**Adjustable steam trap with built-in strainer, half-inch**

**Who needs it and why**
- Plant fitters who drain steam tracing lines and tank coils.
- They want to choose how hot the condensate leaves, and to keep pipe scale out of the valve.

**What it must do**
- Stand wide open when cold, to pass air and cool water.
- Close at a chosen temperature between 60 and 150 °C, set by hand, without tools, under pressure.
- Change by no more than 40 °C for one turn of the control, so that fitters can set it by counting.
- Pass 500 kg/h of cold water at full pressure when set for 100 °C.
- Shut at any temperature when the control is turned fully in.

**Strainer**
- Stops scale larger than 1.5 mm.
- Has at least 350 mm² of open area.
- Can be cleaned with one spanner while the trap stays on the pipe.

**Loads and surroundings**
- Saturated steam at 1.0 MPa and 184 °C; tight at 1.5 MPa on test.
- Fitters will put 5 N m on the control at either end of its travel, and push on it with 200 N.
- Outdoors and wet.
- Working parts can be replaced without taking the trap off the pipe.

**Fit**
- Two in-line R 1/2 taper pipe ends (ISO 7-1).
- 93 ± 2 mm face to face, to suit existing pipework.
- At most 145 mm above the pipe's centre line at any setting, 60 mm below it and 65 mm wide.
- At most 1.5 kg, as only the pipes carry it.

**Volume, cost and maker**
- 5,000 a year.
- Factory cost of 45 euros at most.
- Made by an iron valve and fittings works. It has no taper pipe taps, and assembles by hand at a bench.

The designer's answer:

**What the line and the fitter do to it**

The shell holds 1.0 MPa at 184 °C, and 1.5 MPa on test. The valve must open against full pressure when cool, yet shut at any temperature when the control is turned in. Whatever senses the heat will go on moving after the valve has seated, so it needs somewhere to go. A hand can put 5 N m on the end stops, and none of that may reach the valve's seat.

**Telling hot water from cool**

A float senses level, not temperature. It is also weak: a ball that fills a 37 mm chamber lifts at most 0.26 N. A sealed liquid capsule follows the steam curve at a nearly fixed step, so it cannot be set from 60 to 150 °C. Bimetal discs can, if a screw changes how far they must grow.

A disc 32 mm across and 1 mm thick bows by 22e-6 × 80 K / 1 mm × (16² − 2.55²)/2 = 0.22 mm between 20 and 100 °C. Ten discs in five opposed pairs give 2.2 mm before load. I set the cold lift at 2 mm for 100 °C.

Growth slows as the discs stiffen: I estimate 0.7 mm between 140 and 170 °C. With a stem pitch of 0.75 mm, that is 32 °C a turn. A 1 mm pitch would give 43 °C, over the limit, and four pairs would land on the 40 °C limit itself.

**A strainer and a valve in 93 mm**

A separate strainer needs a second casting and more pipe joints, and the gap in the pipe is already taken. So the screen goes into a branch that slants back under the valve chamber. Water enters the screen's open end, passes outward through its holes, and rises through a 15 × 5 mm slot into the chamber. It leaves down through the seat to the outlet.

The branch slopes 30° below the pipe. At 45°, the same branch and plug would reach 61.6 mm down, past the 60 mm allowed. The stem stands square to the pipe, so the bonnet and seat threads are cut from above in one clamping.

**Opening against full pressure**

Line pressure holds the valve shut over a circle between the 3.0 mm orifice and the shaft's 3.8 mm end: 7 to 11 N at 1.0 MPa. The return spring has 1.4 mm wire, a mean diameter of 16.8 mm and 3.5 active coils. Its rate is 70,000 × 1.4⁴ / (8 × 16.8³ × 3.5) = 2.0 N/mm, so it gives 16 N when compressed 8 mm at closing. A 4 mm orifice with the same overlap would need 18 N.

The 3 mm hole passes about 0.6 × 7.07 mm² × 45 m/s = 0.19 l/s, or 680 kg/h of cold water. The shaft shuts it with a flat end, which uncovers the whole hole at 3 / 4 = 0.75 mm of lift. At the 0.96 mm of a 60 °C setting, a 45° cone would open only 5.4 of its 7.07 mm². The shaft's nose is 3.8 mm across instead of 4.8 mm, so that it does not cover the seat's cross holes and act as a piston.

**Somewhere for the extra growth to go**

The discs push a plate, and the plate pushes the valve shaft through a second, lighter spring. Once the valve seats, this overtravel spring gives way. It has 6.5 mm of travel. Turned fully in, the stem uses 2 mm of that, and rated steam about 4 mm more.

The overtravel spring sits inside the return spring. End to end they would add 14 mm of height and use up nearly all the room above the pipe.

The stem's 14 mm collar stops on a bush at one end and on the bonnet at the other, 6 mm or eight turns apart. The stem stays at least 1 mm clear of the shaft's end, so only the spring and line pressure load the seat. With friction of 0.1, 5 N m pulls the collar down with 3.7 kN, which is 71 MPa on the bush.

**A shell that iron can make cheaply**

Cutting the body from solid would start with a 92 × 50 × 114 mm block, over 4 kg of steel. The cost and mass limits both point to a grey iron sand casting on two cores: a branched one from the inlet to the chamber, and a short one for the outlet. Its thinnest wall left as cast is 4.25 mm, beside the chamber's lower end, where the test pressure gives 1.5 × 16.75 / 4.25 = 5.9 MPa.

The ports are tapped parallel, Rp 1/2, which takes the same taper pipe without a taper tap. They are threaded 19 mm deep: 15 mm of full thread and 4 mm for the tap's lead.

The bonnet is also cast iron and screws in on M36 × 1.5, wide enough for the 33 mm disc stack to pass. Soft copper gaskets lie in recesses that centre them. At 150 N m the bonnet is pulled down with about 150 / (0.16 × 0.036) = 26 kN, or 91 MPa on its gasket.

**Making and buying for 5,000 a year**

The plug and packing nut are brass, and the stem bush is stainless 303, all from stock hexagon bar. The stem is chromed brass, turned in one piece with its collar. Seat and shaft are hardened 420 stainless, lapped flat where they meet, because fast wet steam wears them. The spring plate, spring guide and gland are turned from bar.

Spacers, the packing washer and gaskets are blanked from strip, and the springs are coiled from stainless wire. The handwheel is die-cast aluminium, with its square hole cored and then broached.

We buy the discs ready blanked, aged and plated, and the screen rolled from stock perforated sheet, which saves a die. Graphite packing rings, E-rings, the wheel nut and its washer are standard.

**Putting it together**

The seat is screwed down on its gasket with a socket through the bonnet opening. At the bench, the shaft receives the plate, overtravel spring and spring guide from below and the discs and spacers from above, held by three E-rings. This unit is lowered into the return spring.

The stem is screwed into its bush, and the bush into the bonnet from below. Washer, packing, gland and nut follow. The bonnet goes on with the stem backed out, then the screen and plug. After the pressure test come the wheel, washer and nut. The fitter turns in to the stop and backs out five and a third turns for 2 mm of lift.

**Check against the brief**

- **Temperature range:** to be tested. I estimate 50 °C at 3.6 turns from the inner stop and 170 °C at 7.8 of the 8 turns. Scatter may move a setting by half a turn. The effort at the wheel depends on packing friction and is also to be tested.
- **Degrees per turn:** to be tested; 32 °C estimated at the worst end.
- **Open when cold:** met at the 100 °C setting, with 2 mm of lift; to be tested at the lowest settings. The first 2.7 turns out only unload the overtravel spring, so lift falls toward the 0.7 mm of the 50 °C setting. A 60 °C setting has about 0.7 + 1.3 / 5 = 0.96 mm, which is more than the 0.75 mm that uncovers the whole hole. If scatter takes half a turn, or 0.375 mm, the 0.585 mm left uncovers 0.585 / 0.75 = 78% of it. Grit that passes the screen could lodge there. Flow at that setting, tightness and reopening have to be tested. Such scatter would leave the trap short of wide open. A sixth pair would keep 0.96 × 6 / 5 − 0.375 = 0.78 mm, but it isn't in the model yet. It would need about 2 + 4 × 6 / 5 = 6.8 mm of overtravel, where there is 6.5 mm, and would add load to discs already at 197 of 200 MPa. So a longer travel and a softer overtravel spring must be worked out with it before release.
- **Flow:** to be tested; 680 kg/h calculated against 500.
- **Shut when turned in:** met cold, with 7 N from the spring plus line pressure. In rated steam, the discs then reach an estimated 197 of their allowed 200 MPa, which needs a test.
- **Reopening:** to be tested. With a hot, weakened spring and flowing water, I estimate only about 1 N to spare. If it sticks, the orifice and the shaft's end must shrink, as the discs have no stress left for a stiffer spring.
- **Strainer:** met, with 1 mm holes against 1.5 mm scale, and 517 × 0.785 = 406 mm² open against 350. One spanner on the plug frees the screen.
- **Pressure:** to be tested. Walls fall to 3.9 mm over the end of the plug's thread and 2.75 mm at the bonnet neck's thread relief.
- **Hand loads:** 5 N m puts about 100 MPa of shear in the stem's square. Half-hard C360 typically yields at 0.58 × 310 = 180 MPa, but softer bar may not bear it, so the stem's temper must be specified before release. The 200 N push is to be tested. Spread over four spokes it bends each to about 35 MPa, but on one edge of the wheel it bends the stem with 200 N × 28 mm = 5.6 N m, or at least 140 MPa in the 6.2 mm square.
- **Replaceable parts:** met. Seat, element and screen all come out with the body on the pipe.
- **Weather:** to be tested. The iron relies on its paint.
- **Pipe fit:** met, at 92 mm where 91 to 95 is allowed. Parallel ports rely on the pipe's taper and sealant.
- **Size:** met, at 129 mm above (limit 145), 49.5 mm below (60) and 56.5 mm wide (65).
- **Mass:** about 1.2 kg estimated, to be weighed.
- **Cost:** not costed; castings, machining, bought parts and assembly have to be priced against the 45 euros. The iron castings, stock hexagon bar and stock screen serve it.

design.py (build123d, millimetres) builds the pieces and their assembly, and ends with product, the parts list, where each made piece names the folder of its shop programs. Its other words: bodies: what moves as one, the first standing still; joints: a tree, each at 0 in the pose drawn; holds_by: the pair that keeps a setting, or hand, or load; stops: copies that meet at the end of a range; followers: pushed along until they touch; springs: their two ends; order: each copy with the way it comes from, and how far; show: about six seconds of the product at work; stands: false if it is held, hung or bolted down; mounted: what a wall, door or bench holds; set: formed after fitting; yearly: how many are made in a year; spec: the ratings, loads, sizes and flows of such a product.

FILE: design.py
"""Adjustable bimetal steam trap with a Y-strainer: 1/2 inch, 1.0 MPa at 184 C, set to close at about 100 C."""
from math import cos, radians, sin, tan

from build123d import *


# Threads: major diameter, pitch
PORT_M, PORT_PITCH = 20.955, 1.814  # Rp 1/2 of ISO 7-1 for R 1/2 taper pipe: tapped parallel in place of Rc 1/2
NECK_M, NECK_PITCH = 20, 1
BONNET_M, BONNET_PITCH = 36, 1.5
PLUG_M, PLUG_PITCH = 22, 1.5
SEAT_M, SEAT_PITCH = 12, 1
STEM_M, STEM_PITCH = 11, 0.75  # ISO 261 fine, running in the stainless bush
BUSH_M, BUSH_PITCH = 16, 1
WHEEL_M, WHEEL_PITCH = 5, 0.8
EDGE, CROWN_ANGLE = 0.5, 15  # chamfer on machined rims; slope of the corners on bonnet and plug

# Body: x runs along the pipe toward the inlet, z up the stem
FACE_TO_FACE, BOSS_D, BLEND = 92, 30, 3
CHAMBER_D, FLARE_Z, FLANGE_D, BODY_H = 47, 40, 50, 69
BRANCH_ANGLE, BRANCH_X, BRANCH_D, BRANCH_L, BRANCH_BEND = 30, 35, 29.8, 63.5, 30
MOUTH_D, MOUTH_L, MOUTH_FLARE, PLUG_SPOT_D = 31.5, 2.5, 9, 37
GUSSET_W, GUSSET_TOP, GUSSET_ANGLE, GUSSET_ROUND = 29.6, 21.5, 32, 1.5
UNDERSIDE_Z, UNDERSIDE_ANGLE = 0.3, 37
FLATS_AF, FLATS_TOP = 42, 22
RIB_X, RIB_L, RIB_W, RIB_H = 39, 11, 3.5, 1
PANEL_Z, PANEL_L, PANEL_W, PANEL_H = 45, 31.5, 12, 0.9
ARROW = [(-11.5, -5), (9.5, -5), (12, -1), (1.5, -1), (0, -3), (-7, -3), (-9, -2)]  # points with the flow
PORT_THREAD_L, PORT_BORE, PORT_DEPTH = 19, 18.75, 21.8  # the 15 of full thread that ISO 7-1 asks, and 4 for the tap's lead
PORT_CORE_D, THROAT_D, THROAT_FROM = 15, 13, 3  # cored inlet
OUTLET_L, OUTLET_D, OUTLET_END = 26, 9, 3  # cored outlet, narrowing to below the seat
ROOM_D, ROOM_Z, ROOM_TOP, ROOM_CORE_D, ROOM_CORE_Z = 37, 30, 54, 31, 57  # element chamber
WELL_D, WELL_Z, WELL_TOP = 33.5, 15.5, 24  # its narrower bottom, behind the flats
SUMP_D, SUMP_FROM, SUMP_TO, SUMP_CORE_D, SUMP_CORE_FROM = 21, 17.5, 50, 17, 52  # room round the screen
UPTAKE_X, UPTAKE_L, UPTAKE_W = 12.5, 15, 5  # passage to the chamber, behind the cone that leads the screen in
FLOOR_Z, SPOT_D, SEAT_THREAD_L, SEAT_DEPTH = 14, 22, 12.5, 14
SHOULDER_AT, SOCKET_D, PLUG_THREAD_L = 13.5, 16.5, 12

# Soft copper gaskets, each clamped to 90 MPa between two machined faces: outside diameter, bore
BONNET_GASKET = (41, BONNET_M + 0.3)  # tightened to 150 N m
PLUG_GASKET = (27, PLUG_M + 0.3)  # tightened to 55 N m
SEAT_GASKET = (18, SEAT_M + 1.3)  # wider for the seat's fillet; tightened to 20 N m
GASKET_T, GASKET_PLAY = 1.5, 0.5  # each lies in a recess of the body, so much wider than itself
RUN_OUT = 1.2  # the threads end short of their shoulders, with no relief for a gasket to drop into
JOINT_GAP = 0.6  # left open outside each gasket

# Bonnet: z from the flange's underside
FLANGE_T, FLANGE_EDGE = 5, 0.7
BONNET_AF, HEX_TOP, HEX_DRAFT, HEX_ROUND = 35.7, 14, 1, 1.2  # as cast for a 36 spanner: ISO 4759-1 allows 35 to 36
COLLAR_D, COLLAR_TOP, NECK_TOP, NECK_RELIEF = 20.4, 17.5, 26.5, 1.1
SPIGOT_L, RECESS_D, BUSH_THREAD_L, BACKSEAT_Z, STEM_HOLE = 10.5, 26, 10.5, 11, 9
BOX_D, BOX_Z = 13, 16  # stuffing box

# Stem bush: z from its head, which lies flush in the spigot; tightened to 30 N m, six times what a hand gives the wheel
BUSH_AF, BUSH_HEAD, BUSH_L, BUSH_RELIEF, BUSH_EDGE = 18, 4, 12.5, 1.5, 0.2

# Stem seal
NUT_AF, NUT_H = 22, 14
NUT_DEPTH, NUT_THREAD_L, NUT_HOLE = 11.5, 10, 8.5  # the thread runs on until the gland is right down
GLAND_D, GLAND_T, GLAND_L, GLAND_BORE, GLAND_PLAY = 17, 3, 4, 8, 0.2
PACKING_T, PACKING_RINGS, PACKING_GRIP = 2.5, 3, 0.06  # rings 3 high, squeezed by a sixth
PACKING_WASHER, PACKING_WASHER_T = (12.8, 8.2), 1

# Stem: z from its foot
STEM_D, STEM_SHOULDER = 7.9, 59.5
STOP_D, STOP_T, STEM_RELIEF = 14, 3, 2  # a collar stops it on bush and back seat, so that only a spring presses the valve shut
SQUARE_AF, SQUARE_L, WHEEL_RELIEF, STEM_L = 6.2, 4.5, 1.1, 70.5
FOOT_BORE, FOOT_DEPTH, FOOT_EDGE = 7.8, 8, 0.3  # gathers the valve shaft and takes its top E-ring
END_PLAY = 1  # left over the valve shaft at zero

# Handwheel: z from its widest line
WHEEL_D, RIM_D, RIM_BORE, RIM_TOP, RIM_DROP = 56.5, 47, 38, 4.3, 1.2
LOBES, LOBE_D = 6, 9
SPOKES, SPOKE_W, SPOKE_T, WHEEL_DRAFT = 4, 5.5, 4, 5
CENTRE_D, HUB_D, HUB_STEP, HUB_DROP, HUB_H = 18, 12, 2.2, 3.5, 5
WHEEL_SQUARE = 6.3  # broached, so that it bears over its whole length
WASHER, WASHER_T, WHEEL_NUT_AF, WHEEL_NUT_H = (10, 5.3), 0.6, 8, 4.7

# Strainer
PLUG_AF, PLUG_H = 28, 7.5  # drawn hexagon with turned chamfers
PLUG_L, PLUG_BORE, PLUG_DEPTH = 10, 16.2, 8  # the bore holds the screen in line on its way in
SCREEN_D, SCREEN_T, SCREEN_L = 16, 0.4, 48
MESH_D, MESH_ROUND, MESH_ROWS, MESH_PITCH, MESH_FROM = 1, 24, 22, 1.75, 3.25  # staggered holes, none on the seam
MESH = [(180 * k / MESH_ROUND, MESH_FROM + row * MESH_PITCH) for row in range(MESH_ROWS) for k in range(2 - row % 2, 2 * MESH_ROUND, 2)]

# Seat: z from the hexagon's underside
SEAT_AF, SEAT_HEX_H, SEAT_L, SEAT_FILLET, SEAT_TOP, SEAT_TOP_D = 18, 6, 11.5, 0.8, 9.5, 12
ORIFICE_D, ORIFICE_Z = 3, 1  # small, so that the return spring can open it against 1.0 MPa
EXIT_D, EXIT_DEPTH, CROSS_D, CROSS_Z = 6, 8.5, 3.5, 3

# Valve shaft (z from its tip) and what it carries
GUIDE_BORE, SHAFT_D, SHAFT_L, SHAFT_LEAD = 5, 4.8, 55.5, 1.5  # the top is pointed to find the stem's hole
NOSE_D, NOSE_L = 3.8, 2  # its flat end laps the orifice by 0.4 all round; it keeps the seat's cross holes open, so that line pressure can't work the shaft as a piston
CLIP_D, CLIP_T, CLIP_GAP, GROOVE_D, GROOVE_W = 7, 0.6, 2.7, 3.2, 0.65  # DIN 6799 size 3.2
GUIDE_AT, GUIDE_D, GUIDE_T = 9.5, 13, 1
PLATE_D, PLATE_T, PLATE_H, CUP_D, CUP_DEPTH = 19, 1, 8.5, 8, 7.5
RETURN_PILOT, OVER_PILOT, PILOT_H = 15, 10, 1.5  # spigots that centre the springs

# Element. At 1.0 MPa, backed out from zero by 3.6, 5.4, 6.8 and 7.8 turns, the trap shuts at about 50, 100, 140 and 170 C
DISC, DISC_T, SPACER, SPACER_T, PAIRS = (32, 5.1), 1, (33, 5.1), 0.4, 5  # at zero in 184 C steam a disc bears 40 N and 197 MPa
LIFT, BACK_OFF, OVERTRAVEL = 2, 2, 6.5  # cold lift as set, travel to the back seat, travel past shut
SQUEEZE = 2  # overtravel taken at zero, which holds the trap shut even when cold
GROWTH = 4  # of the stack from 20 to 184 C against both springs; the overtravel takes all of it even at zero
STACK_PLAY = 4.5  # under the E-ring that keeps the stack on its shaft

# Places along the shaft, and heights above the pipe's axis
NOSE = [(NOSE_D, 0), (NOSE_D, NOSE_L), (SHAFT_D, NOSE_L + (SHAFT_D - NOSE_D) / 2)]  # flat end, nose, and a step that leads into the guide
PLATE_AT = GUIDE_AT + GUIDE_T + PILOT_H + OVERTRAVEL
STACK_AT, PAIR_H = PLATE_AT + PLATE_H, 2 * DISC_T + SPACER_T
GROOVES = (GUIDE_AT - CLIP_T, STACK_AT - CUP_DEPTH + CLIP_T - GROOVE_W, STACK_AT + PAIRS * PAIR_H + STACK_PLAY)
SEAT_Z = FLOOR_Z + JOINT_GAP
SHAFT_Z = SEAT_Z + ORIFICE_Z + LIFT
STACK_Z = SHAFT_Z + STACK_AT
RETURN_Z = (SEAT_Z + SEAT_HEX_H, STACK_Z - PLATE_T)
OVER_Z = (SHAFT_Z + GUIDE_AT + GUIDE_T, STACK_Z - PLATE_T - PILOT_H)
STEM_Z = STACK_Z + PAIRS * PAIR_H
PILOT_DEPTH = SHAFT_Z + SHAFT_L + SQUEEZE + END_PLAY - STEM_Z
BONNET_Z = BODY_H + JOINT_GAP
BUSH_Z = BONNET_Z - SPIGOT_L
STOP_AT = BUSH_Z + BUSH_L + LIFT + SQUEEZE - STEM_Z
PACKING_Z = BONNET_Z + BOX_Z + PACKING_WASHER_T
GLAND_Z = PACKING_Z + PACKING_RINGS * PACKING_T
NUT_Z = GLAND_Z + GLAND_L + GLAND_T - NUT_DEPTH
HUB_Z = STEM_Z + STEM_SHOULDER

# The return spring is so short that with the bonnet off the shaft's tip stays in the seat's guide
RETURN_SPRING = dict(wire=1.4, outer=18.2, active_coils=3.5, free_length=29, fitted_length=RETURN_Z[1] - RETURN_Z[0])
OVER_SPRING = dict(wire=0.9, outer=12.2, active_coils=3.5, free_length=18.5, fitted_length=OVER_Z[1] - OVER_Z[0])

# Start of the strainer branch on the pipe's axis, and the machined end faces of the body, z pointing out
BRANCH = Pos(BRANCH_X, 0, 0) * Rot(0, -90 - BRANCH_ANGLE, 0)
INLET = Pos(FACE_TO_FACE / 2, 0, 0) * Rot(0, 90, 0)
OUTLET = Pos(-FACE_TO_FACE / 2, 0, 0) * Rot(0, -90, 0)
ON_BASE = (Align.CENTER, Align.CENTER, Align.MIN)


def turned(*outline, at=Location(), mode=Mode.ADD):
    """A solid of revolution about z from (diameter, z) points, closed to the axis at both ends."""
    points = [(0, outline[0][1]), *((d / 2, z) for d, z in outline), (0, outline[-1][1])]
    with BuildSketch(Plane.XZ) as half:
        Polygon(*dict.fromkeys(points), align=None)
    revolve(at * half.sketch, Axis.Z.located(at), mode=mode)


def hexagon(flats, height, top_angle=30):
    """A hexagon standing on z = 0, its corners chamfered at both ends."""
    with BuildSketch() as bar:
        RegularPolygon(flats / 2, 6, major_radius=False)
    extrude(bar.sketch, height)
    face, corner, drop = hex_chamfer(flats)
    turned((face, 0), (corner, drop), (corner, height - hex_chamfer(flats, top_angle)[2]), (face, height), mode=Mode.INTERSECT)


def hex_chamfer(flats, angle=30):
    """The chamfer of a hexagon: its diameter at the face, one just past the corners, and the drop between them."""
    face, corner = flats - 0.4, flats / cos(radians(30)) + 0.4
    return face, corner, (corner - face) / 2 * tan(radians(angle))


def root(major, pitch):
    """Diameter of a thread's relief and of its start chamfer."""
    return major - 1.5 * pitch


def shank(major, pitch, shoulder, end, relief):
    """Outline of an outside thread: relief groove at the shoulder, chamfer at the end."""
    way, low = (1 if end > shoulder else -1), root(major, pitch)
    start = shoulder + way * relief
    return [(low, shoulder), (low, start), (major, start), (major, end - way * (major - low) / 2), (low, end)]


def spigot(major, pitch, length):
    """A thread below a gasket face at z = 0."""
    low = root(major, pitch)
    turned((major, 0), (major, (major - low) / 2 - length), (low, -length))


def gasket_recess(gasket, major):
    """Outline of the recess that centres a gasket, from a face at z = 0 to the mouth of its thread."""
    d, floor = gasket[0] + GASKET_PLAY, JOINT_GAP - GASKET_T
    return [(d, 0), (d, floor), (major + 2 * EDGE, floor), (major, floor - EDGE)]


def point(d, angle=140):
    """Length of a drill's point."""
    return d / 2 / tan(radians(angle / 2))


def ring(outside, bore, height):
    with BuildPart() as part:
        with BuildSketch():
            Circle(outside / 2)
            Circle(bore / 2, mode=Mode.SUBTRACT)
        extrude(amount=height)
    return part.part


def barrel(proud=0):
    """The chamber's outside, flaring to the bonnet joint."""
    low, high = CHAMBER_D / 2 + proud, FLANGE_D / 2 + proud
    with BuildPart() as part:
        with BuildSketch(Plane.YZ):
            with BuildLine():
                Spline((low, FLARE_Z), (high, BODY_H), tangents=((0, 1), (0, 1)))
                Polyline((high, BODY_H), (0, BODY_H), (0, -BOSS_D), (low, -BOSS_D), (low, FLARE_Z))
            make_face()
        revolve(axis=Axis.Z)
    return part.part


def body_outside():
    """The body before it is hollowed."""
    run = dict(radius=BOSS_D / 2, height=FACE_TO_FACE + BOSS_D, rotation=(0, -90, 0))
    with BuildPart() as chamber:
        # gusset over the outlet passage, barrel and run, each blended to the last
        turned(*[(CHAMBER_D + 2 * (GUSSET_TOP - z) * tan(radians(GUSSET_ANGLE)), z) for z in (-GUSSET_TOP, GUSSET_TOP + BLEND)])
        Box(FACE_TO_FACE, GUSSET_W, BODY_H, align=(Align.MAX, Align.CENTER, Align.CENTER), mode=Mode.INTERSECT)
        fillet(chamber.edges().filter_by(GeomType.HYPERBOLA), GUSSET_ROUND)
        add(barrel())
        fillet(chamber.edges(Select.NEW).filter_by(lambda e: e.center().Z > -BOSS_D / 2), BLEND)
        Cylinder(**run)
        fillet(chamber.edges(Select.NEW), BLEND)
        for side in (1, -1):  # the underside slopes in to the run
            split(bisect_by=Plane(Pos(0, side * BOSS_D / 2, UNDERSIDE_Z) * Rot(side * UNDERSIDE_ANGLE, 0, 0)))
    with BuildPart() as panel:  # raised label panel
        with BuildSketch(Plane.XZ.offset(FLATS_AF / 2)), Locations((0, PANEL_Z)):
            RectangleRounded(PANEL_W, PANEL_L, 1)
        extrude(amount=5, taper=2)
        add(barrel(PANEL_H), mode=Mode.INTERSECT)
        chamfer(panel.faces().sort_by(Axis.Y)[0].edges(), EDGE)
    with BuildPart() as body:
        # the strainer branch sweeps out of the inlet boss and flares to its mouth
        Cylinder(**run)
        with BuildLine():
            FilletPolyline((BRANCH * Pos(0, 0, BRANCH_L + 2 * BLEND)).position, BRANCH.position, INLET.position, radius=BRANCH_BEND)
        with BuildSketch(Plane(BRANCH).offset(BRANCH_L + 2 * BLEND)):
            Circle(BRANCH_D / 2)
        sweep()
        fillet(body.edges(Select.NEW), BLEND)
        turned((BRANCH_D - 1, BRANCH_L - MOUTH_L - MOUTH_FLARE), (MOUTH_D, BRANCH_L - MOUTH_L), (MOUTH_D, BRANCH_L + 1), at=BRANCH)
        turned((PLUG_SPOT_D, BRANCH_L), (PLUG_SPOT_D, BRANCH_L + BOSS_D), at=BRANCH, mode=Mode.SUBTRACT)
        add(chamber.part)
        for port in (INLET, OUTLET):
            split(bisect_by=Plane(port), keep=Keep.BOTTOM)
        for side in (Plane.XZ, Plane.XZ.rotated((0, 0, 180))):  # clamping flat and wrench ribs
            with BuildSketch(side.offset(FLATS_AF / 2)):
                Rectangle(CHAMBER_D, 2 * FLATS_TOP)
            extrude(amount=5, taper=-10, mode=Mode.SUBTRACT)
            with BuildSketch(side.offset(BOSS_D / 2 - EDGE)), Locations((RIB_X, 0), (-RIB_X, 0)):
                SlotOverall(RIB_L, RIB_W)
            extrude(amount=EDGE + RIB_H, taper=10)
            fillet(body.edges(Select.LAST).group_by(Axis(side.origin, side.z_dir))[-1], 0.8)
        add(panel.part)
        with BuildSketch(Plane.XZ.offset(BOSS_D / 2 + PANEL_H)):
            Polygon(*ARROW, align=None)
        extrude(amount=-3 * PANEL_H, taper=-15)
    return body.part


def body_core():
    """The cored rooms and passages, out to the machined faces."""
    with BuildPart() as core:
        turned((WELL_D, WELL_Z), (WELL_D, WELL_TOP), (ROOM_D, ROOM_Z), (ROOM_D, ROOM_TOP), (ROOM_CORE_D, ROOM_CORE_Z), (ROOM_CORE_D, BODY_H))
        fillet(core.edges().sort_by(Axis.Z)[0], BLEND)
        turned((THROAT_D, THROAT_FROM), (THROAT_D, SUMP_FROM - BLEND), (SUMP_D, SUMP_FROM), (SUMP_D, SUMP_TO),
               (SUMP_CORE_D, SUMP_CORE_FROM), (SUMP_CORE_D, BRANCH_L), at=BRANCH)
        fillet(core.edges(Select.LAST).filter_by(GeomType.CIRCLE).group_by(SortBy.RADIUS)[-1], 2)
        with BuildSketch(Plane.XY.offset(WELL_Z + BLEND)), Locations((UPTAKE_X, 0)):
            SlotOverall(UPTAKE_L, UPTAKE_W, rotation=90)
        extrude(amount=-(WELL_Z + BLEND + SUMP_D / 2))
        turned((PORT_CORE_D, 0), (PORT_CORE_D, -PORT_THREAD_L), at=INLET)
        turned((PORT_CORE_D, 0), (PORT_CORE_D, -OUTLET_L), (OUTLET_D, OUTLET_END - FACE_TO_FACE / 2), (OUTLET_D - 2 * OUTLET_END, -FACE_TO_FACE / 2), at=OUTLET)
    return core.part


def make_body():
    with BuildPart() as body:
        add(body_outside())
        ends = body.faces().filter_by(Axis.X).sort_by(Axis.X)
        chamfer(ends[0].edges() + ends[-1].edges(), EDGE)
        add(body_core(), mode=Mode.SUBTRACT)
        for port in (INLET, OUTLET):  # Rp 1/2
            turned((PORT_M + 2 * EDGE, 0), (PORT_M, -EDGE), (PORT_M, -PORT_THREAD_L), (PORT_BORE, -PORT_THREAD_L),
                   (PORT_BORE, -PORT_DEPTH), at=port, mode=Mode.SUBTRACT)
        # threads for bonnet and seat
        turned(*gasket_recess(BONNET_GASKET, BONNET_M), (BONNET_M, ROOM_TOP - BODY_H), at=Pos(0, 0, BODY_H), mode=Mode.SUBTRACT)
        drill = SEAT_M - SEAT_PITCH
        turned((SPOT_D, BLEND), (SPOT_D, 0), *gasket_recess(SEAT_GASKET, SEAT_M), (SEAT_M, -SEAT_THREAD_L), (drill, -SEAT_THREAD_L),
               (drill, -SEAT_DEPTH), (0, -SEAT_DEPTH - point(drill)), at=Pos(0, 0, FLOOR_Z), mode=Mode.SUBTRACT)
        # plug thread and the screen's shoulder
        drill = PLUG_M - PLUG_PITCH
        turned((drill, BRANCH_L), (drill, SUMP_TO - 1), (SOCKET_D, SUMP_TO - 1), (SOCKET_D, SHOULDER_AT), at=BRANCH, mode=Mode.SUBTRACT)
        turned(*gasket_recess(PLUG_GASKET, PLUG_M), (PLUG_M, -PLUG_THREAD_L), at=BRANCH * Pos(0, 0, BRANCH_L), mode=Mode.SUBTRACT)
    return body.part


def bonnet_crown(stock=0):
    """Flange and hexagon, with stock on the faces that are turned."""
    with BuildPart() as crown:
        with BuildSketch(Plane.XY.offset(FLANGE_T)) as flats:
            RegularPolygon(BONNET_AF / 2, 6, major_radius=False)
            fillet(flats.vertices(), HEX_ROUND)
        extrude(amount=HEX_TOP - FLANGE_T + stock, taper=HEX_DRAFT)
        turned((FLANGE_D + 2.4 * stock, -stock), (FLANGE_D + 2 * stock, FLANGE_T))
        fillet(crown.faces().filter_by(Axis.Z).sort_by(Axis.Z)[1].inner_wires()[0].edges(), HEX_ROUND)
    return crown.part


def make_bonnet():
    face, corner, drop = hex_chamfer(BONNET_AF - 1, CROWN_ANGLE)
    floor, drill = BUSH_HEAD - SPIGOT_L, BUSH_M - BUSH_PITCH
    with BuildPart() as bonnet:
        add(bonnet_crown())
        turned((FLANGE_D + 1, 0), (FLANGE_D + 1, FLANGE_T - FLANGE_EDGE - 0.5), (FLANGE_D - 2 * FLANGE_EDGE, FLANGE_T), (corner, HEX_TOP - drop), (face, HEX_TOP), mode=Mode.INTERSECT)
        turned((COLLAR_D, HEX_TOP), (COLLAR_D, COLLAR_TOP - EDGE), (NECK_M, COLLAR_TOP), *shank(NECK_M, NECK_PITCH, COLLAR_TOP, NECK_TOP, NECK_RELIEF))
        spigot(BONNET_M, BONNET_PITCH, SPIGOT_L)
        # recess and thread for the bush, room for the stem's collar, stuffing box
        turned((RECESS_D, -SPIGOT_L), (RECESS_D, floor), (BUSH_M, floor), (BUSH_M, floor + BUSH_THREAD_L), (drill, floor + BUSH_THREAD_L), (drill, BACKSEAT_Z),
               (STEM_HOLE, BACKSEAT_Z), (STEM_HOLE, BOX_Z), (BOX_D, BOX_Z), (BOX_D, NECK_TOP - EDGE), (BOX_D + EDGE, NECK_TOP), mode=Mode.SUBTRACT)
    return bonnet.part


def make_stem_bush():
    mouth = STEM_M + 2 * BUSH_EDGE
    with BuildPart() as bush:
        hexagon(BUSH_AF, BUSH_HEAD, top_angle=0)
        turned(*shank(BUSH_M, BUSH_PITCH, BUSH_HEAD, BUSH_L, BUSH_RELIEF))
        turned((mouth, 0), (STEM_M, BUSH_EDGE), (STEM_M, BUSH_L - BUSH_EDGE), (mouth, BUSH_L), mode=Mode.SUBTRACT)
    return bush.part

def make_packing_nut():
    drill = NECK_M - NECK_PITCH
    with BuildPart() as nut:
        hexagon(NUT_AF, NUT_H)
        turned((NECK_M, 0), (NECK_M, NUT_THREAD_L), (drill, NUT_THREAD_L), (drill, NUT_DEPTH), (NUT_HOLE, NUT_DEPTH), (NUT_HOLE, NUT_H), mode=Mode.SUBTRACT)
    return nut.part

def make_gland():
    with BuildPart() as gland:
        turned((BOX_D - GLAND_PLAY, 0), (BOX_D - GLAND_PLAY, GLAND_L), (GLAND_D, GLAND_L), (GLAND_D, GLAND_L + GLAND_T))
        Hole(GLAND_BORE / 2)
    return gland.part


def make_stem():
    square_top = STEM_SHOULDER + SQUARE_L
    with BuildPart() as stem:
        turned(*shank(STEM_M, STEM_PITCH, STOP_AT, 0, STEM_RELIEF)[::-1], (STOP_D, STOP_AT), (STOP_D, STOP_AT + STOP_T), (STEM_D, STOP_AT + STOP_T),
               (STEM_D, square_top - 1), (STEM_D - 1, square_top), *shank(WHEEL_M, WHEEL_PITCH, square_top, STEM_L, WHEEL_RELIEF))
        with BuildSketch(Plane.XY.offset(STEM_SHOULDER)):
            Circle(STEM_D)
            Rectangle(SQUARE_AF, SQUARE_AF, mode=Mode.SUBTRACT)
        extrude(amount=SQUARE_L, mode=Mode.SUBTRACT)
        turned((FOOT_BORE + 2 * FOOT_EDGE, 0), (FOOT_BORE, FOOT_EDGE), (FOOT_BORE, FOOT_DEPTH), (0, FOOT_DEPTH + point(FOOT_BORE)), mode=Mode.SUBTRACT)
        turned((GUIDE_BORE, 0), (GUIDE_BORE, PILOT_DEPTH), (0, PILOT_DEPTH + point(GUIDE_BORE)), mode=Mode.SUBTRACT)
    return stem.part


def wheel_square(flats, draft=0):
    """The square hole in the hub."""
    with BuildPart() as hole:
        with BuildSketch(Plane.XY.offset(-HUB_DROP)):
            RectangleRounded(flats, flats, EDGE)
        extrude(amount=HUB_H, taper=-draft)
    return hole.part


def make_handwheel(square=WHEEL_SQUARE, draft=0):
    inner, hub_top, web, slope = RIM_BORE / 2, HUB_H - HUB_DROP, SPOKE_T - RIM_DROP, tan(radians(WHEEL_DRAFT))
    with BuildPart() as wheel:
        # rim, with the lobes blended in
        turned(*[(RIM_D - 2 * z * slope, z) for z in (-LOBE_D, RIM_TOP)])
        fillet(wheel.edges().sort_by(Axis.Z)[-1], BLEND)
        with PolarLocations((WHEEL_D - LOBE_D) / 2, LOBES, 180 / LOBES):
            Sphere(LOBE_D / 2, rotation=(0, 90, 0))
        fillet(wheel.edges(Select.NEW), BLEND)
        split(bisect_by=Plane.XY.offset(-RIM_DROP))
        fillet(wheel.faces().sort_by(Axis.Z)[0].edges(), 1)
        # hub, sunken web and the windows between the spokes
        turned((HUB_D - 0.5, -HUB_DROP), (HUB_D, -HUB_STEP), (CENTRE_D - 1.5, -RIM_DROP))
        fillet(wheel.edges(Select.LAST).filter_by(GeomType.CIRCLE).sort_by(SortBy.RADIUS)[:3], 0.8)
        with BuildSketch(Plane.XZ) as hollow:
            Polygon((0, hub_top), (HUB_D / 2, hub_top), (HUB_D / 2 + 1, web), (inner, web), (inner + 0.5, RIM_TOP - 0.3), (RIM_D / 2, RIM_TOP + 1), (0, RIM_TOP + 1), align=None)
            fillet(hollow.vertices().sort_by(Axis.X)[-2], 1.5)
        revolve(axis=Axis.Z, mode=Mode.SUBTRACT)
        with BuildSketch() as windows:
            Circle(inner - 0.4)
            Circle(CENTRE_D / 2, mode=Mode.SUBTRACT)
            with PolarLocations(inner / 2, SPOKES):
                Rectangle(inner, SPOKE_W, mode=Mode.SUBTRACT)
            fillet(windows.vertices(), 1.5)
        extrude(amount=RIM_TOP, both=True, taper=-WHEEL_DRAFT, mode=Mode.SUBTRACT)
        add(wheel_square(square, draft), mode=Mode.SUBTRACT)
    return wheel.part


def make_strainer_plug():
    with BuildPart() as plug:
        hexagon(PLUG_AF, PLUG_H, CROWN_ANGLE)
        spigot(PLUG_M, PLUG_PITCH, PLUG_L)
        turned((PLUG_BORE + 2 * EDGE, -PLUG_L), (PLUG_BORE, EDGE - PLUG_L), (PLUG_BORE, PLUG_DEPTH - PLUG_L), mode=Mode.SUBTRACT)
    return plug.part


def make_screen():
    with BuildPart() as screen:
        add(ring(SCREEN_D, SCREEN_D - 2 * SCREEN_T, SCREEN_L))
        with Locations([Rot(0, 0, angle) * Pos(SCREEN_D / 2, 0, z) for angle, z in MESH]):
            Cylinder(MESH_D / 2, 4 * SCREEN_T, rotation=(0, 90, 0), mode=Mode.SUBTRACT)
    return screen.part


def make_valve_seat():
    with BuildPart() as seat:
        hexagon(SEAT_AF, SEAT_HEX_H)
        turned((RETURN_PILOT, SEAT_HEX_H), (RETURN_PILOT, SEAT_HEX_H + PILOT_H), (SEAT_TOP_D, SEAT_TOP))  # leads the return spring on
        spigot(SEAT_M, SEAT_PITCH, SEAT_L)
        fillet(seat.edges().filter_by_position(Axis.Z, -0.01, 0.01).sort_by(SortBy.LENGTH)[0], SEAT_FILLET)
        turned((GUIDE_BORE, SEAT_TOP), (GUIDE_BORE, ORIFICE_Z), (ORIFICE_D, ORIFICE_Z), (ORIFICE_D, -SEAT_L), mode=Mode.SUBTRACT)
        turned((EXIT_D, -SEAT_L), (EXIT_D, EXIT_DEPTH - SEAT_L), (0, EXIT_DEPTH - SEAT_L + point(EXIT_D)), mode=Mode.SUBTRACT)
        with Locations((0, 0, CROSS_Z)):
            Cylinder(CROSS_D / 2, 2 * SEAT_AF, rotation=(90, 0, 0), mode=Mode.SUBTRACT)
    return seat.part


def make_valve_shaft():
    with BuildPart() as shaft:
        turned(*NOSE, (SHAFT_D, SHAFT_L - SHAFT_LEAD), (SHAFT_D - 2 * SHAFT_LEAD, SHAFT_L))
        with Locations([(0, 0, z) for z in GROOVES]):
            add(ring(CLIP_D, GROOVE_D, GROOVE_W), mode=Mode.SUBTRACT)
    return shaft.part


def make_spring_plate():
    flange = PLATE_H - PLATE_T
    with BuildPart() as plate:
        turned((OVER_PILOT, 0), (OVER_PILOT, flange - PILOT_H), (RETURN_PILOT, flange - PILOT_H), (RETURN_PILOT, flange), (PLATE_D, flange), (PLATE_D, PLATE_H))
        with Locations((0, 0, PLATE_H)):
            CounterBoreHole(GUIDE_BORE / 2, CUP_D / 2, CUP_DEPTH)
    return plate.part


def make_spring_guide():
    with BuildPart() as guide:
        turned((GUIDE_D, 0), (GUIDE_D, GUIDE_T), (OVER_PILOT, GUIDE_T), (OVER_PILOT, GUIDE_T + PILOT_H))
        Hole(GUIDE_BORE / 2)
    return guide.part


def coil(wire, outer, fitted_length, **_):
    return ring(outer, outer - 2 * wire, fitted_length)


def make_return_spring():
    return coil(**RETURN_SPRING)


def make_overtravel_spring():
    return coil(**OVER_SPRING)


def make_bimetal_disc():
    """Flat when cold; heat bulges the marked side, at z = 0, which faces away from the spacer."""
    return ring(*DISC, DISC_T)


def make_spacer_washer():
    return ring(*SPACER, SPACER_T)


def make_bonnet_gasket():
    return ring(*BONNET_GASKET, GASKET_T)


def make_plug_gasket():
    return ring(*PLUG_GASKET, GASKET_T)


def make_seat_gasket():
    return ring(*SEAT_GASKET, GASKET_T)


def make_packing_washer():
    return ring(*PACKING_WASHER, PACKING_WASHER_T)


def make_packing_ring():
    """As the gland spreads it against the stem and the box."""
    return ring(BOX_D + PACKING_GRIP, STEM_D - PACKING_GRIP, PACKING_T)


def make_e_ring():
    with BuildPart() as clip:
        add(ring(CLIP_D, GROOVE_D, CLIP_T))
        Box(CLIP_D, CLIP_GAP, CLIP_T, align=(Align.MIN, Align.CENTER, Align.MIN), mode=Mode.SUBTRACT)
    return clip.part


def make_wheel_washer():
    return ring(*WASHER, WASHER_T)


def make_wheel_nut():
    with BuildPart() as nut:
        hexagon(WHEEL_NUT_AF, WHEEL_NUT_H)
        Hole(WHEEL_M / 2)
    return nut.part


LEAN = radians(BRANCH_ANGLE)
POSE = Pos(0, 0, FACE_TO_FACE / 2 * sin(LEAN) + BOSS_D / 2 * cos(LEAN) - EDGE * sin(LEAN)) * Rot(0, BRANCH_ANGLE, 0)
UP, DOWN, ACROSS = [sin(LEAN), 0, cos(LEAN)], [-sin(LEAN), 0, -cos(LEAN)], [-cos(LEAN), 0, sin(LEAN)]
BONNET_TURN, NUT_TURN, WHEEL_TURN, PLUG_TURN = 7, 40, -82, 45


def on_stem(z, turn=0):
    return POSE * Pos(0, 0, z) * Rot(0, 0, turn)


def on_branch(along, turn=0):
    return POSE * BRANCH * Pos(0, 0, along) * Rot(0, 0, turn)


def spot(z, x=0):
    return list((POSE * Pos(x, 0, z)).position)


if __name__ == "__main__":
    disc, spacer, packing, e_ring = make_bimetal_disc(), make_spacer_washer(), make_packing_ring(), make_e_ring()
    pairs = [on_stem(STACK_Z + k * PAIR_H) for k in range(PAIRS)]
    assembly = Compound(children=[
        POSE * make_body(),  # Body-1
        on_stem(SEAT_Z - GASKET_T) * make_seat_gasket(),  # Seat gasket-1
        on_stem(SEAT_Z, 90) * make_valve_seat(),  # Valve seat-1
        on_stem(RETURN_Z[0]) * make_return_spring(),  # Return spring-1
        on_stem(SHAFT_Z) * make_valve_shaft(),  # Valve shaft-1
        on_stem(STACK_Z - CUP_DEPTH) * e_ring,  # E-ring-1
        on_stem(SHAFT_Z + GROOVES[0]) * e_ring,  # E-ring-2
        on_stem(SHAFT_Z + GUIDE_AT) * make_spring_guide(),  # Spring guide-1
        on_stem(OVER_Z[0]) * make_overtravel_spring(),  # Overtravel spring-1
        on_stem(SHAFT_Z + PLATE_AT) * make_spring_plate(),  # Spring plate-1
        *[pair * side * disc for pair in pairs for side in (Pos(), Pos(0, 0, PAIR_H) * Rot(180, 0, 0))],  # Bimetal disc
        *[pair * Pos(0, 0, DISC_T) * spacer for pair in pairs],  # Spacer washer
        on_stem(SHAFT_Z + GROOVES[2]) * e_ring,  # E-ring-3
        on_stem(BONNET_Z - GASKET_T) * make_bonnet_gasket(),  # Bonnet gasket-1
        on_stem(BONNET_Z, BONNET_TURN) * make_bonnet(),  # Bonnet-1
        on_stem(BUSH_Z) * make_stem_bush(),  # Stem bush-1
        on_stem(STEM_Z, WHEEL_TURN) * make_stem(),  # Stem-1
        on_stem(BONNET_Z + BOX_Z) * make_packing_washer(),  # Packing washer-1
        *[on_stem(PACKING_Z + k * PACKING_T) * packing for k in range(PACKING_RINGS)],  # Packing ring
        on_stem(GLAND_Z) * make_gland(),  # Gland-1
        on_stem(NUT_Z, NUT_TURN) * make_packing_nut(),  # Packing nut-1
        on_stem(HUB_Z + HUB_DROP, WHEEL_TURN) * make_handwheel(),  # Handwheel-1
        on_stem(HUB_Z + HUB_H) * make_wheel_washer(),  # Wheel washer-1
        on_stem(HUB_Z + HUB_H + WASHER_T) * make_wheel_nut(),  # Wheel nut-1
        on_branch(SHOULDER_AT) * make_screen(),  # Screen-1
        on_branch(BRANCH_L + JOINT_GAP - GASKET_T) * make_plug_gasket(),  # Plug gasket-1
        on_branch(BRANCH_L + JOINT_GAP, PLUG_TURN) * make_strainer_plug(),  # Strainer plug-1
    ])


def made(material, finish, *threads):
    """A made piece; each thread is (male, major diameter, pitch, from, to)."""
    listed = [dict(zip(("male", "d", "pitch", "from", "to"), thread)) for thread in threads]
    return {"material": material, "finish": finish, "threads": listed}


def span(start, end, at=Location()):
    return [list((at * Pos(0, 0, z)).position) for z in (start, end)]


def put(copy, way=UP, travel=80):
    return {"put": [copy], "from": way, "travel": travel}


SILVER = "#d0d1d4 paint"  # heat-resistant aluminium paint
MADE = {
    "Body": made("cast iron", SILVER, (False, BONNET_M, BONNET_PITCH, *span(BODY_H, ROOM_TOP)),
                 (False, SEAT_M, SEAT_PITCH, *span(FLOOR_Z, FLOOR_Z - SEAT_THREAD_L)),
                 (False, PLUG_M, PLUG_PITCH, *span(BRANCH_L, BRANCH_L - PLUG_THREAD_L, BRANCH)),
                 *[(False, PORT_M, PORT_PITCH, *span(0, -PORT_THREAD_L, port)) for port in (INLET, OUTLET)]),
    "Bonnet": made("cast iron", SILVER, (True, BONNET_M, BONNET_PITCH, *span(-RUN_OUT, -SPIGOT_L)),
                   (True, NECK_M, NECK_PITCH, *span(COLLAR_TOP + NECK_RELIEF, NECK_TOP)),
                   (False, BUSH_M, BUSH_PITCH, *span(0, BUSH_THREAD_L, Pos(0, 0, BUSH_HEAD - SPIGOT_L)))),
    "Stem bush": made("stainless steel 303", "stainless steel", (True, BUSH_M, BUSH_PITCH, *span(BUSH_HEAD + BUSH_RELIEF, BUSH_L)),
                      (False, STEM_M, STEM_PITCH, *span(0, BUSH_L))),
    "Stem": made("brass C360", "chrome", (True, STEM_M, STEM_PITCH, *span(0, STOP_AT - STEM_RELIEF)),
                 (True, WHEEL_M, WHEEL_PITCH, *span(STEM_SHOULDER + SQUARE_L + WHEEL_RELIEF, STEM_L))),
    "Packing nut": made("brass C360", SILVER, (False, NECK_M, NECK_PITCH, *span(0, NUT_THREAD_L))),
    "Strainer plug": made("brass C360", SILVER, (True, PLUG_M, PLUG_PITCH, *span(-RUN_OUT, -PLUG_L))),
    "Valve seat": made("stainless steel 420", "stainless steel", (True, SEAT_M, SEAT_PITCH, *span(-RUN_OUT, -SEAT_L))),
    "Valve shaft": made("stainless steel 420", "stainless steel"),
    "Handwheel": made("aluminium A380", "#c9c5bc paint"),
    "Gland": made("brass C360", "brass"),
    **{name: made("stainless steel 303", "stainless steel") for name in ("Spring plate", "Spring guide")},
    **{name: made("stainless steel 304", "stainless steel") for name in ("Return spring", "Overtravel spring", "Spacer washer", "Packing washer")},
    **{name: made("copper", "copper") for name in ("Bonnet gasket", "Seat gasket", "Plug gasket")},
}
PAIR = {k: [f"Bimetal disc-{2 * k - 1}", f"Spacer washer-{k}", f"Bimetal disc-{2 * k}"] for k in range(1, PAIRS + 1)}
PACKING = [f"Packing ring-{k + 1}" for k in range(PACKING_RINGS)]
ZERO, FULL_OUT = -360 * (LIFT + SQUEEZE) / STEM_PITCH, 360 * BACK_OFF / STEM_PITCH

product = {
    "name": "Adjustable thermostatic steam trap with Y-strainer",
    "yearly": 5000,
    "pieces": {
        **{name: {"folder": name.lower().replace(" ", "_"), **piece} for name, piece in MADE.items()},
        # FeNi20Mn6 bonded to FeNi42: specific curvature 22e-6 / K, linear to 380 C, 200 MPa allowed
        "Bimetal disc": {"bought": "thermostatic bimetal disc 32 x 5.1 x 1, DIN 1715 TB1170A, heat aged, nickel plated, active face marked",
                         "material": "bimetal TB1170A", "finish": "nickel", "grams": 6.3},
        "Screen": {"bought": "Y-strainer screen 16 x 48 of perforated sheet, 1 mm holes", "material": "stainless steel 304", "finish": "stainless steel", "grams": 6.2},
        "Packing ring": {"bought": "die-formed graphite packing ring 8 x 13 x 3", "material": "graphite", "finish": "dark grey paint", "grams": 0.4},
        "E-ring": {"bought": "DIN6799 3.2", "material": "stainless steel 304", "finish": "stainless steel"},  # spring-hard, with three lugs
        "Wheel washer": {"bought": "serrated lock washer DIN 6798 A 5.3", "material": "spring steel", "finish": "zinc steel", "grams": 0.3},
        "Wheel nut": {"bought": "ISO4032 M5"},
    },
    "bodies": {
        "housing": ["Body-1"],
        "stem": ["Stem-1", "Handwheel-1", "Wheel washer-1", "Wheel nut-1"],
        "stack": sum(PAIR.values(), []),
        "plate": ["Spring plate-1", "Return spring-1"],
        "valve": ["Valve shaft-1", "E-ring-1", "E-ring-2", "E-ring-3", "Spring guide-1", "Overtravel spring-1"],
    },
    "joints": [
        {"name": "set", "type": "screw", "on": "housing", "moves": "stem", "at": spot(BONNET_Z), "axis": UP, "pitch": STEM_PITCH,
         "range": [ZERO, FULL_OUT], "holds_by": [PACKING[1], "Stem-1"]},
        {"name": "follow", "type": "slide", "on": "housing", "moves": "stack", "at": spot(STACK_Z), "axis": UP, "range": [-LIFT - SQUEEZE, BACK_OFF]},
        {"name": "heat", "type": "slide", "on": "stack", "moves": "plate", "at": spot(STACK_Z), "axis": UP, "range": [-LIFT - OVERTRAVEL, 0], "holds_by": "load"},
        {"name": "lift", "type": "slide", "on": "housing", "moves": "valve", "at": spot(SHAFT_Z), "axis": UP, "range": [-LIFT, BACK_OFF]},
    ],
    "followers": [
        {"joint": "follow", "between": [PAIR[PAIRS][-1], "Stem-1"], "toward": 1},
        {"joint": "lift", "between": ["E-ring-1", "Spring plate-1"], "toward": -1},
    ],
    "stops": [
        {"joint": "set", "at": FULL_OUT, "between": ["Stem-1", "Bonnet-1"]},
        {"joint": "set", "at": ZERO, "between": ["Stem-1", "Stem bush-1"]},  # overtravel spring and line pressure then hold the shaft on its seat
        {"joint": "heat", "at": 0, "between": ["Spring plate-1", "Bimetal disc-1"]},
        {"joint": "heat", "at": -LIFT - OVERTRAVEL, "between": ["Spring plate-1", "Spring guide-1"]},  # rated steam ends short of this
        {"joint": "lift", "at": -LIFT, "between": ["Valve shaft-1", "Valve seat-1"]},
    ],
    "springs": [
        {"copy": "Return spring-1", "from": ["housing", spot(RETURN_Z[0])], "to": ["plate", spot(RETURN_Z[1])]},
        {"copy": "Overtravel spring-1", "from": ["valve", spot(OVER_Z[0])], "to": ["plate", spot(OVER_Z[1])]},
    ],
    "order": [
        {"put": ["Body-1"]}, put("Seat gasket-1"), put("Valve seat-1"), put("Return spring-1"),
        {"group": "element", "steps": [
            {"put": ["Valve shaft-1"]}, put("E-ring-1", ACROSS, 10), put("Spring plate-1", DOWN), put("Overtravel spring-1", DOWN),
            put("Spring guide-1", DOWN), put("E-ring-2", ACROSS, 10), *[put(copy) for pair in PAIR.values() for copy in pair], put("E-ring-3", ACROSS, 10)]},
        put("@element"), put("Bonnet gasket-1"),
        {"group": "spindle", "steps": [{"put": ["Stem bush-1"]}, put("Stem-1")]},
        {"group": "head", "steps": [
            {"put": ["Bonnet-1"]}, put("@spindle", DOWN), put("Packing washer-1"), *map(put, PACKING), put("Gland-1"), put("Packing nut-1")]},
        put("@head"),
        *[put(copy, [-1, 0, 0]) for copy in ("Screen-1", "Plug gasket-1", "Strainer plug-1")],
        put("Handwheel-1"), put("Wheel washer-1"), put("Wheel nut-1"),
    ],
    "show": [
        {"move": {"set": ZERO}, "seconds": 2.5},  # turned in to zero
        {"move": {"set": 0}, "seconds": 2.5},  # backed out to the setting
        {"move": {"heat": -GROWTH}, "seconds": 0.8},  # heat shuts it, then squeezes the overtravel spring
        {"move": {"heat": 0}, "seconds": 0.8},  # it cools and opens
    ],

    "spec": {
        "mates": [["Body-1", "Rp1/2"]],
        "work": [{"drive": "set", "by": "hand", "out": "follow", "travel": LIFT + SQUEEZE + BACK_OFF, "newtons": 110}],  # springs, pressure on the stem, packing
        "loads": [{"in": "Body-1", "bar": 10}, {"joint": "set", "newton_metres": 5}, {"on": "Handwheel-1", "newtons": 200, "way": DOWN}],  # line pressure, and a hand's full force
        "flows": [{"of": "steam", "bar": 10, "in": spot(0, FACE_TO_FACE / 2 - PORT_THREAD_L), "out": spot(0, PORT_THREAD_L - FACE_TO_FACE / 2),
                   "open": {joint: 0}, "shut": {joint: shut}, "bore": ORIFICE_D} for joint, shut in (("heat", -LIFT), ("set", ZERO))],
    },
    "stands": False,

    "mounted": ["Body-1"],
}
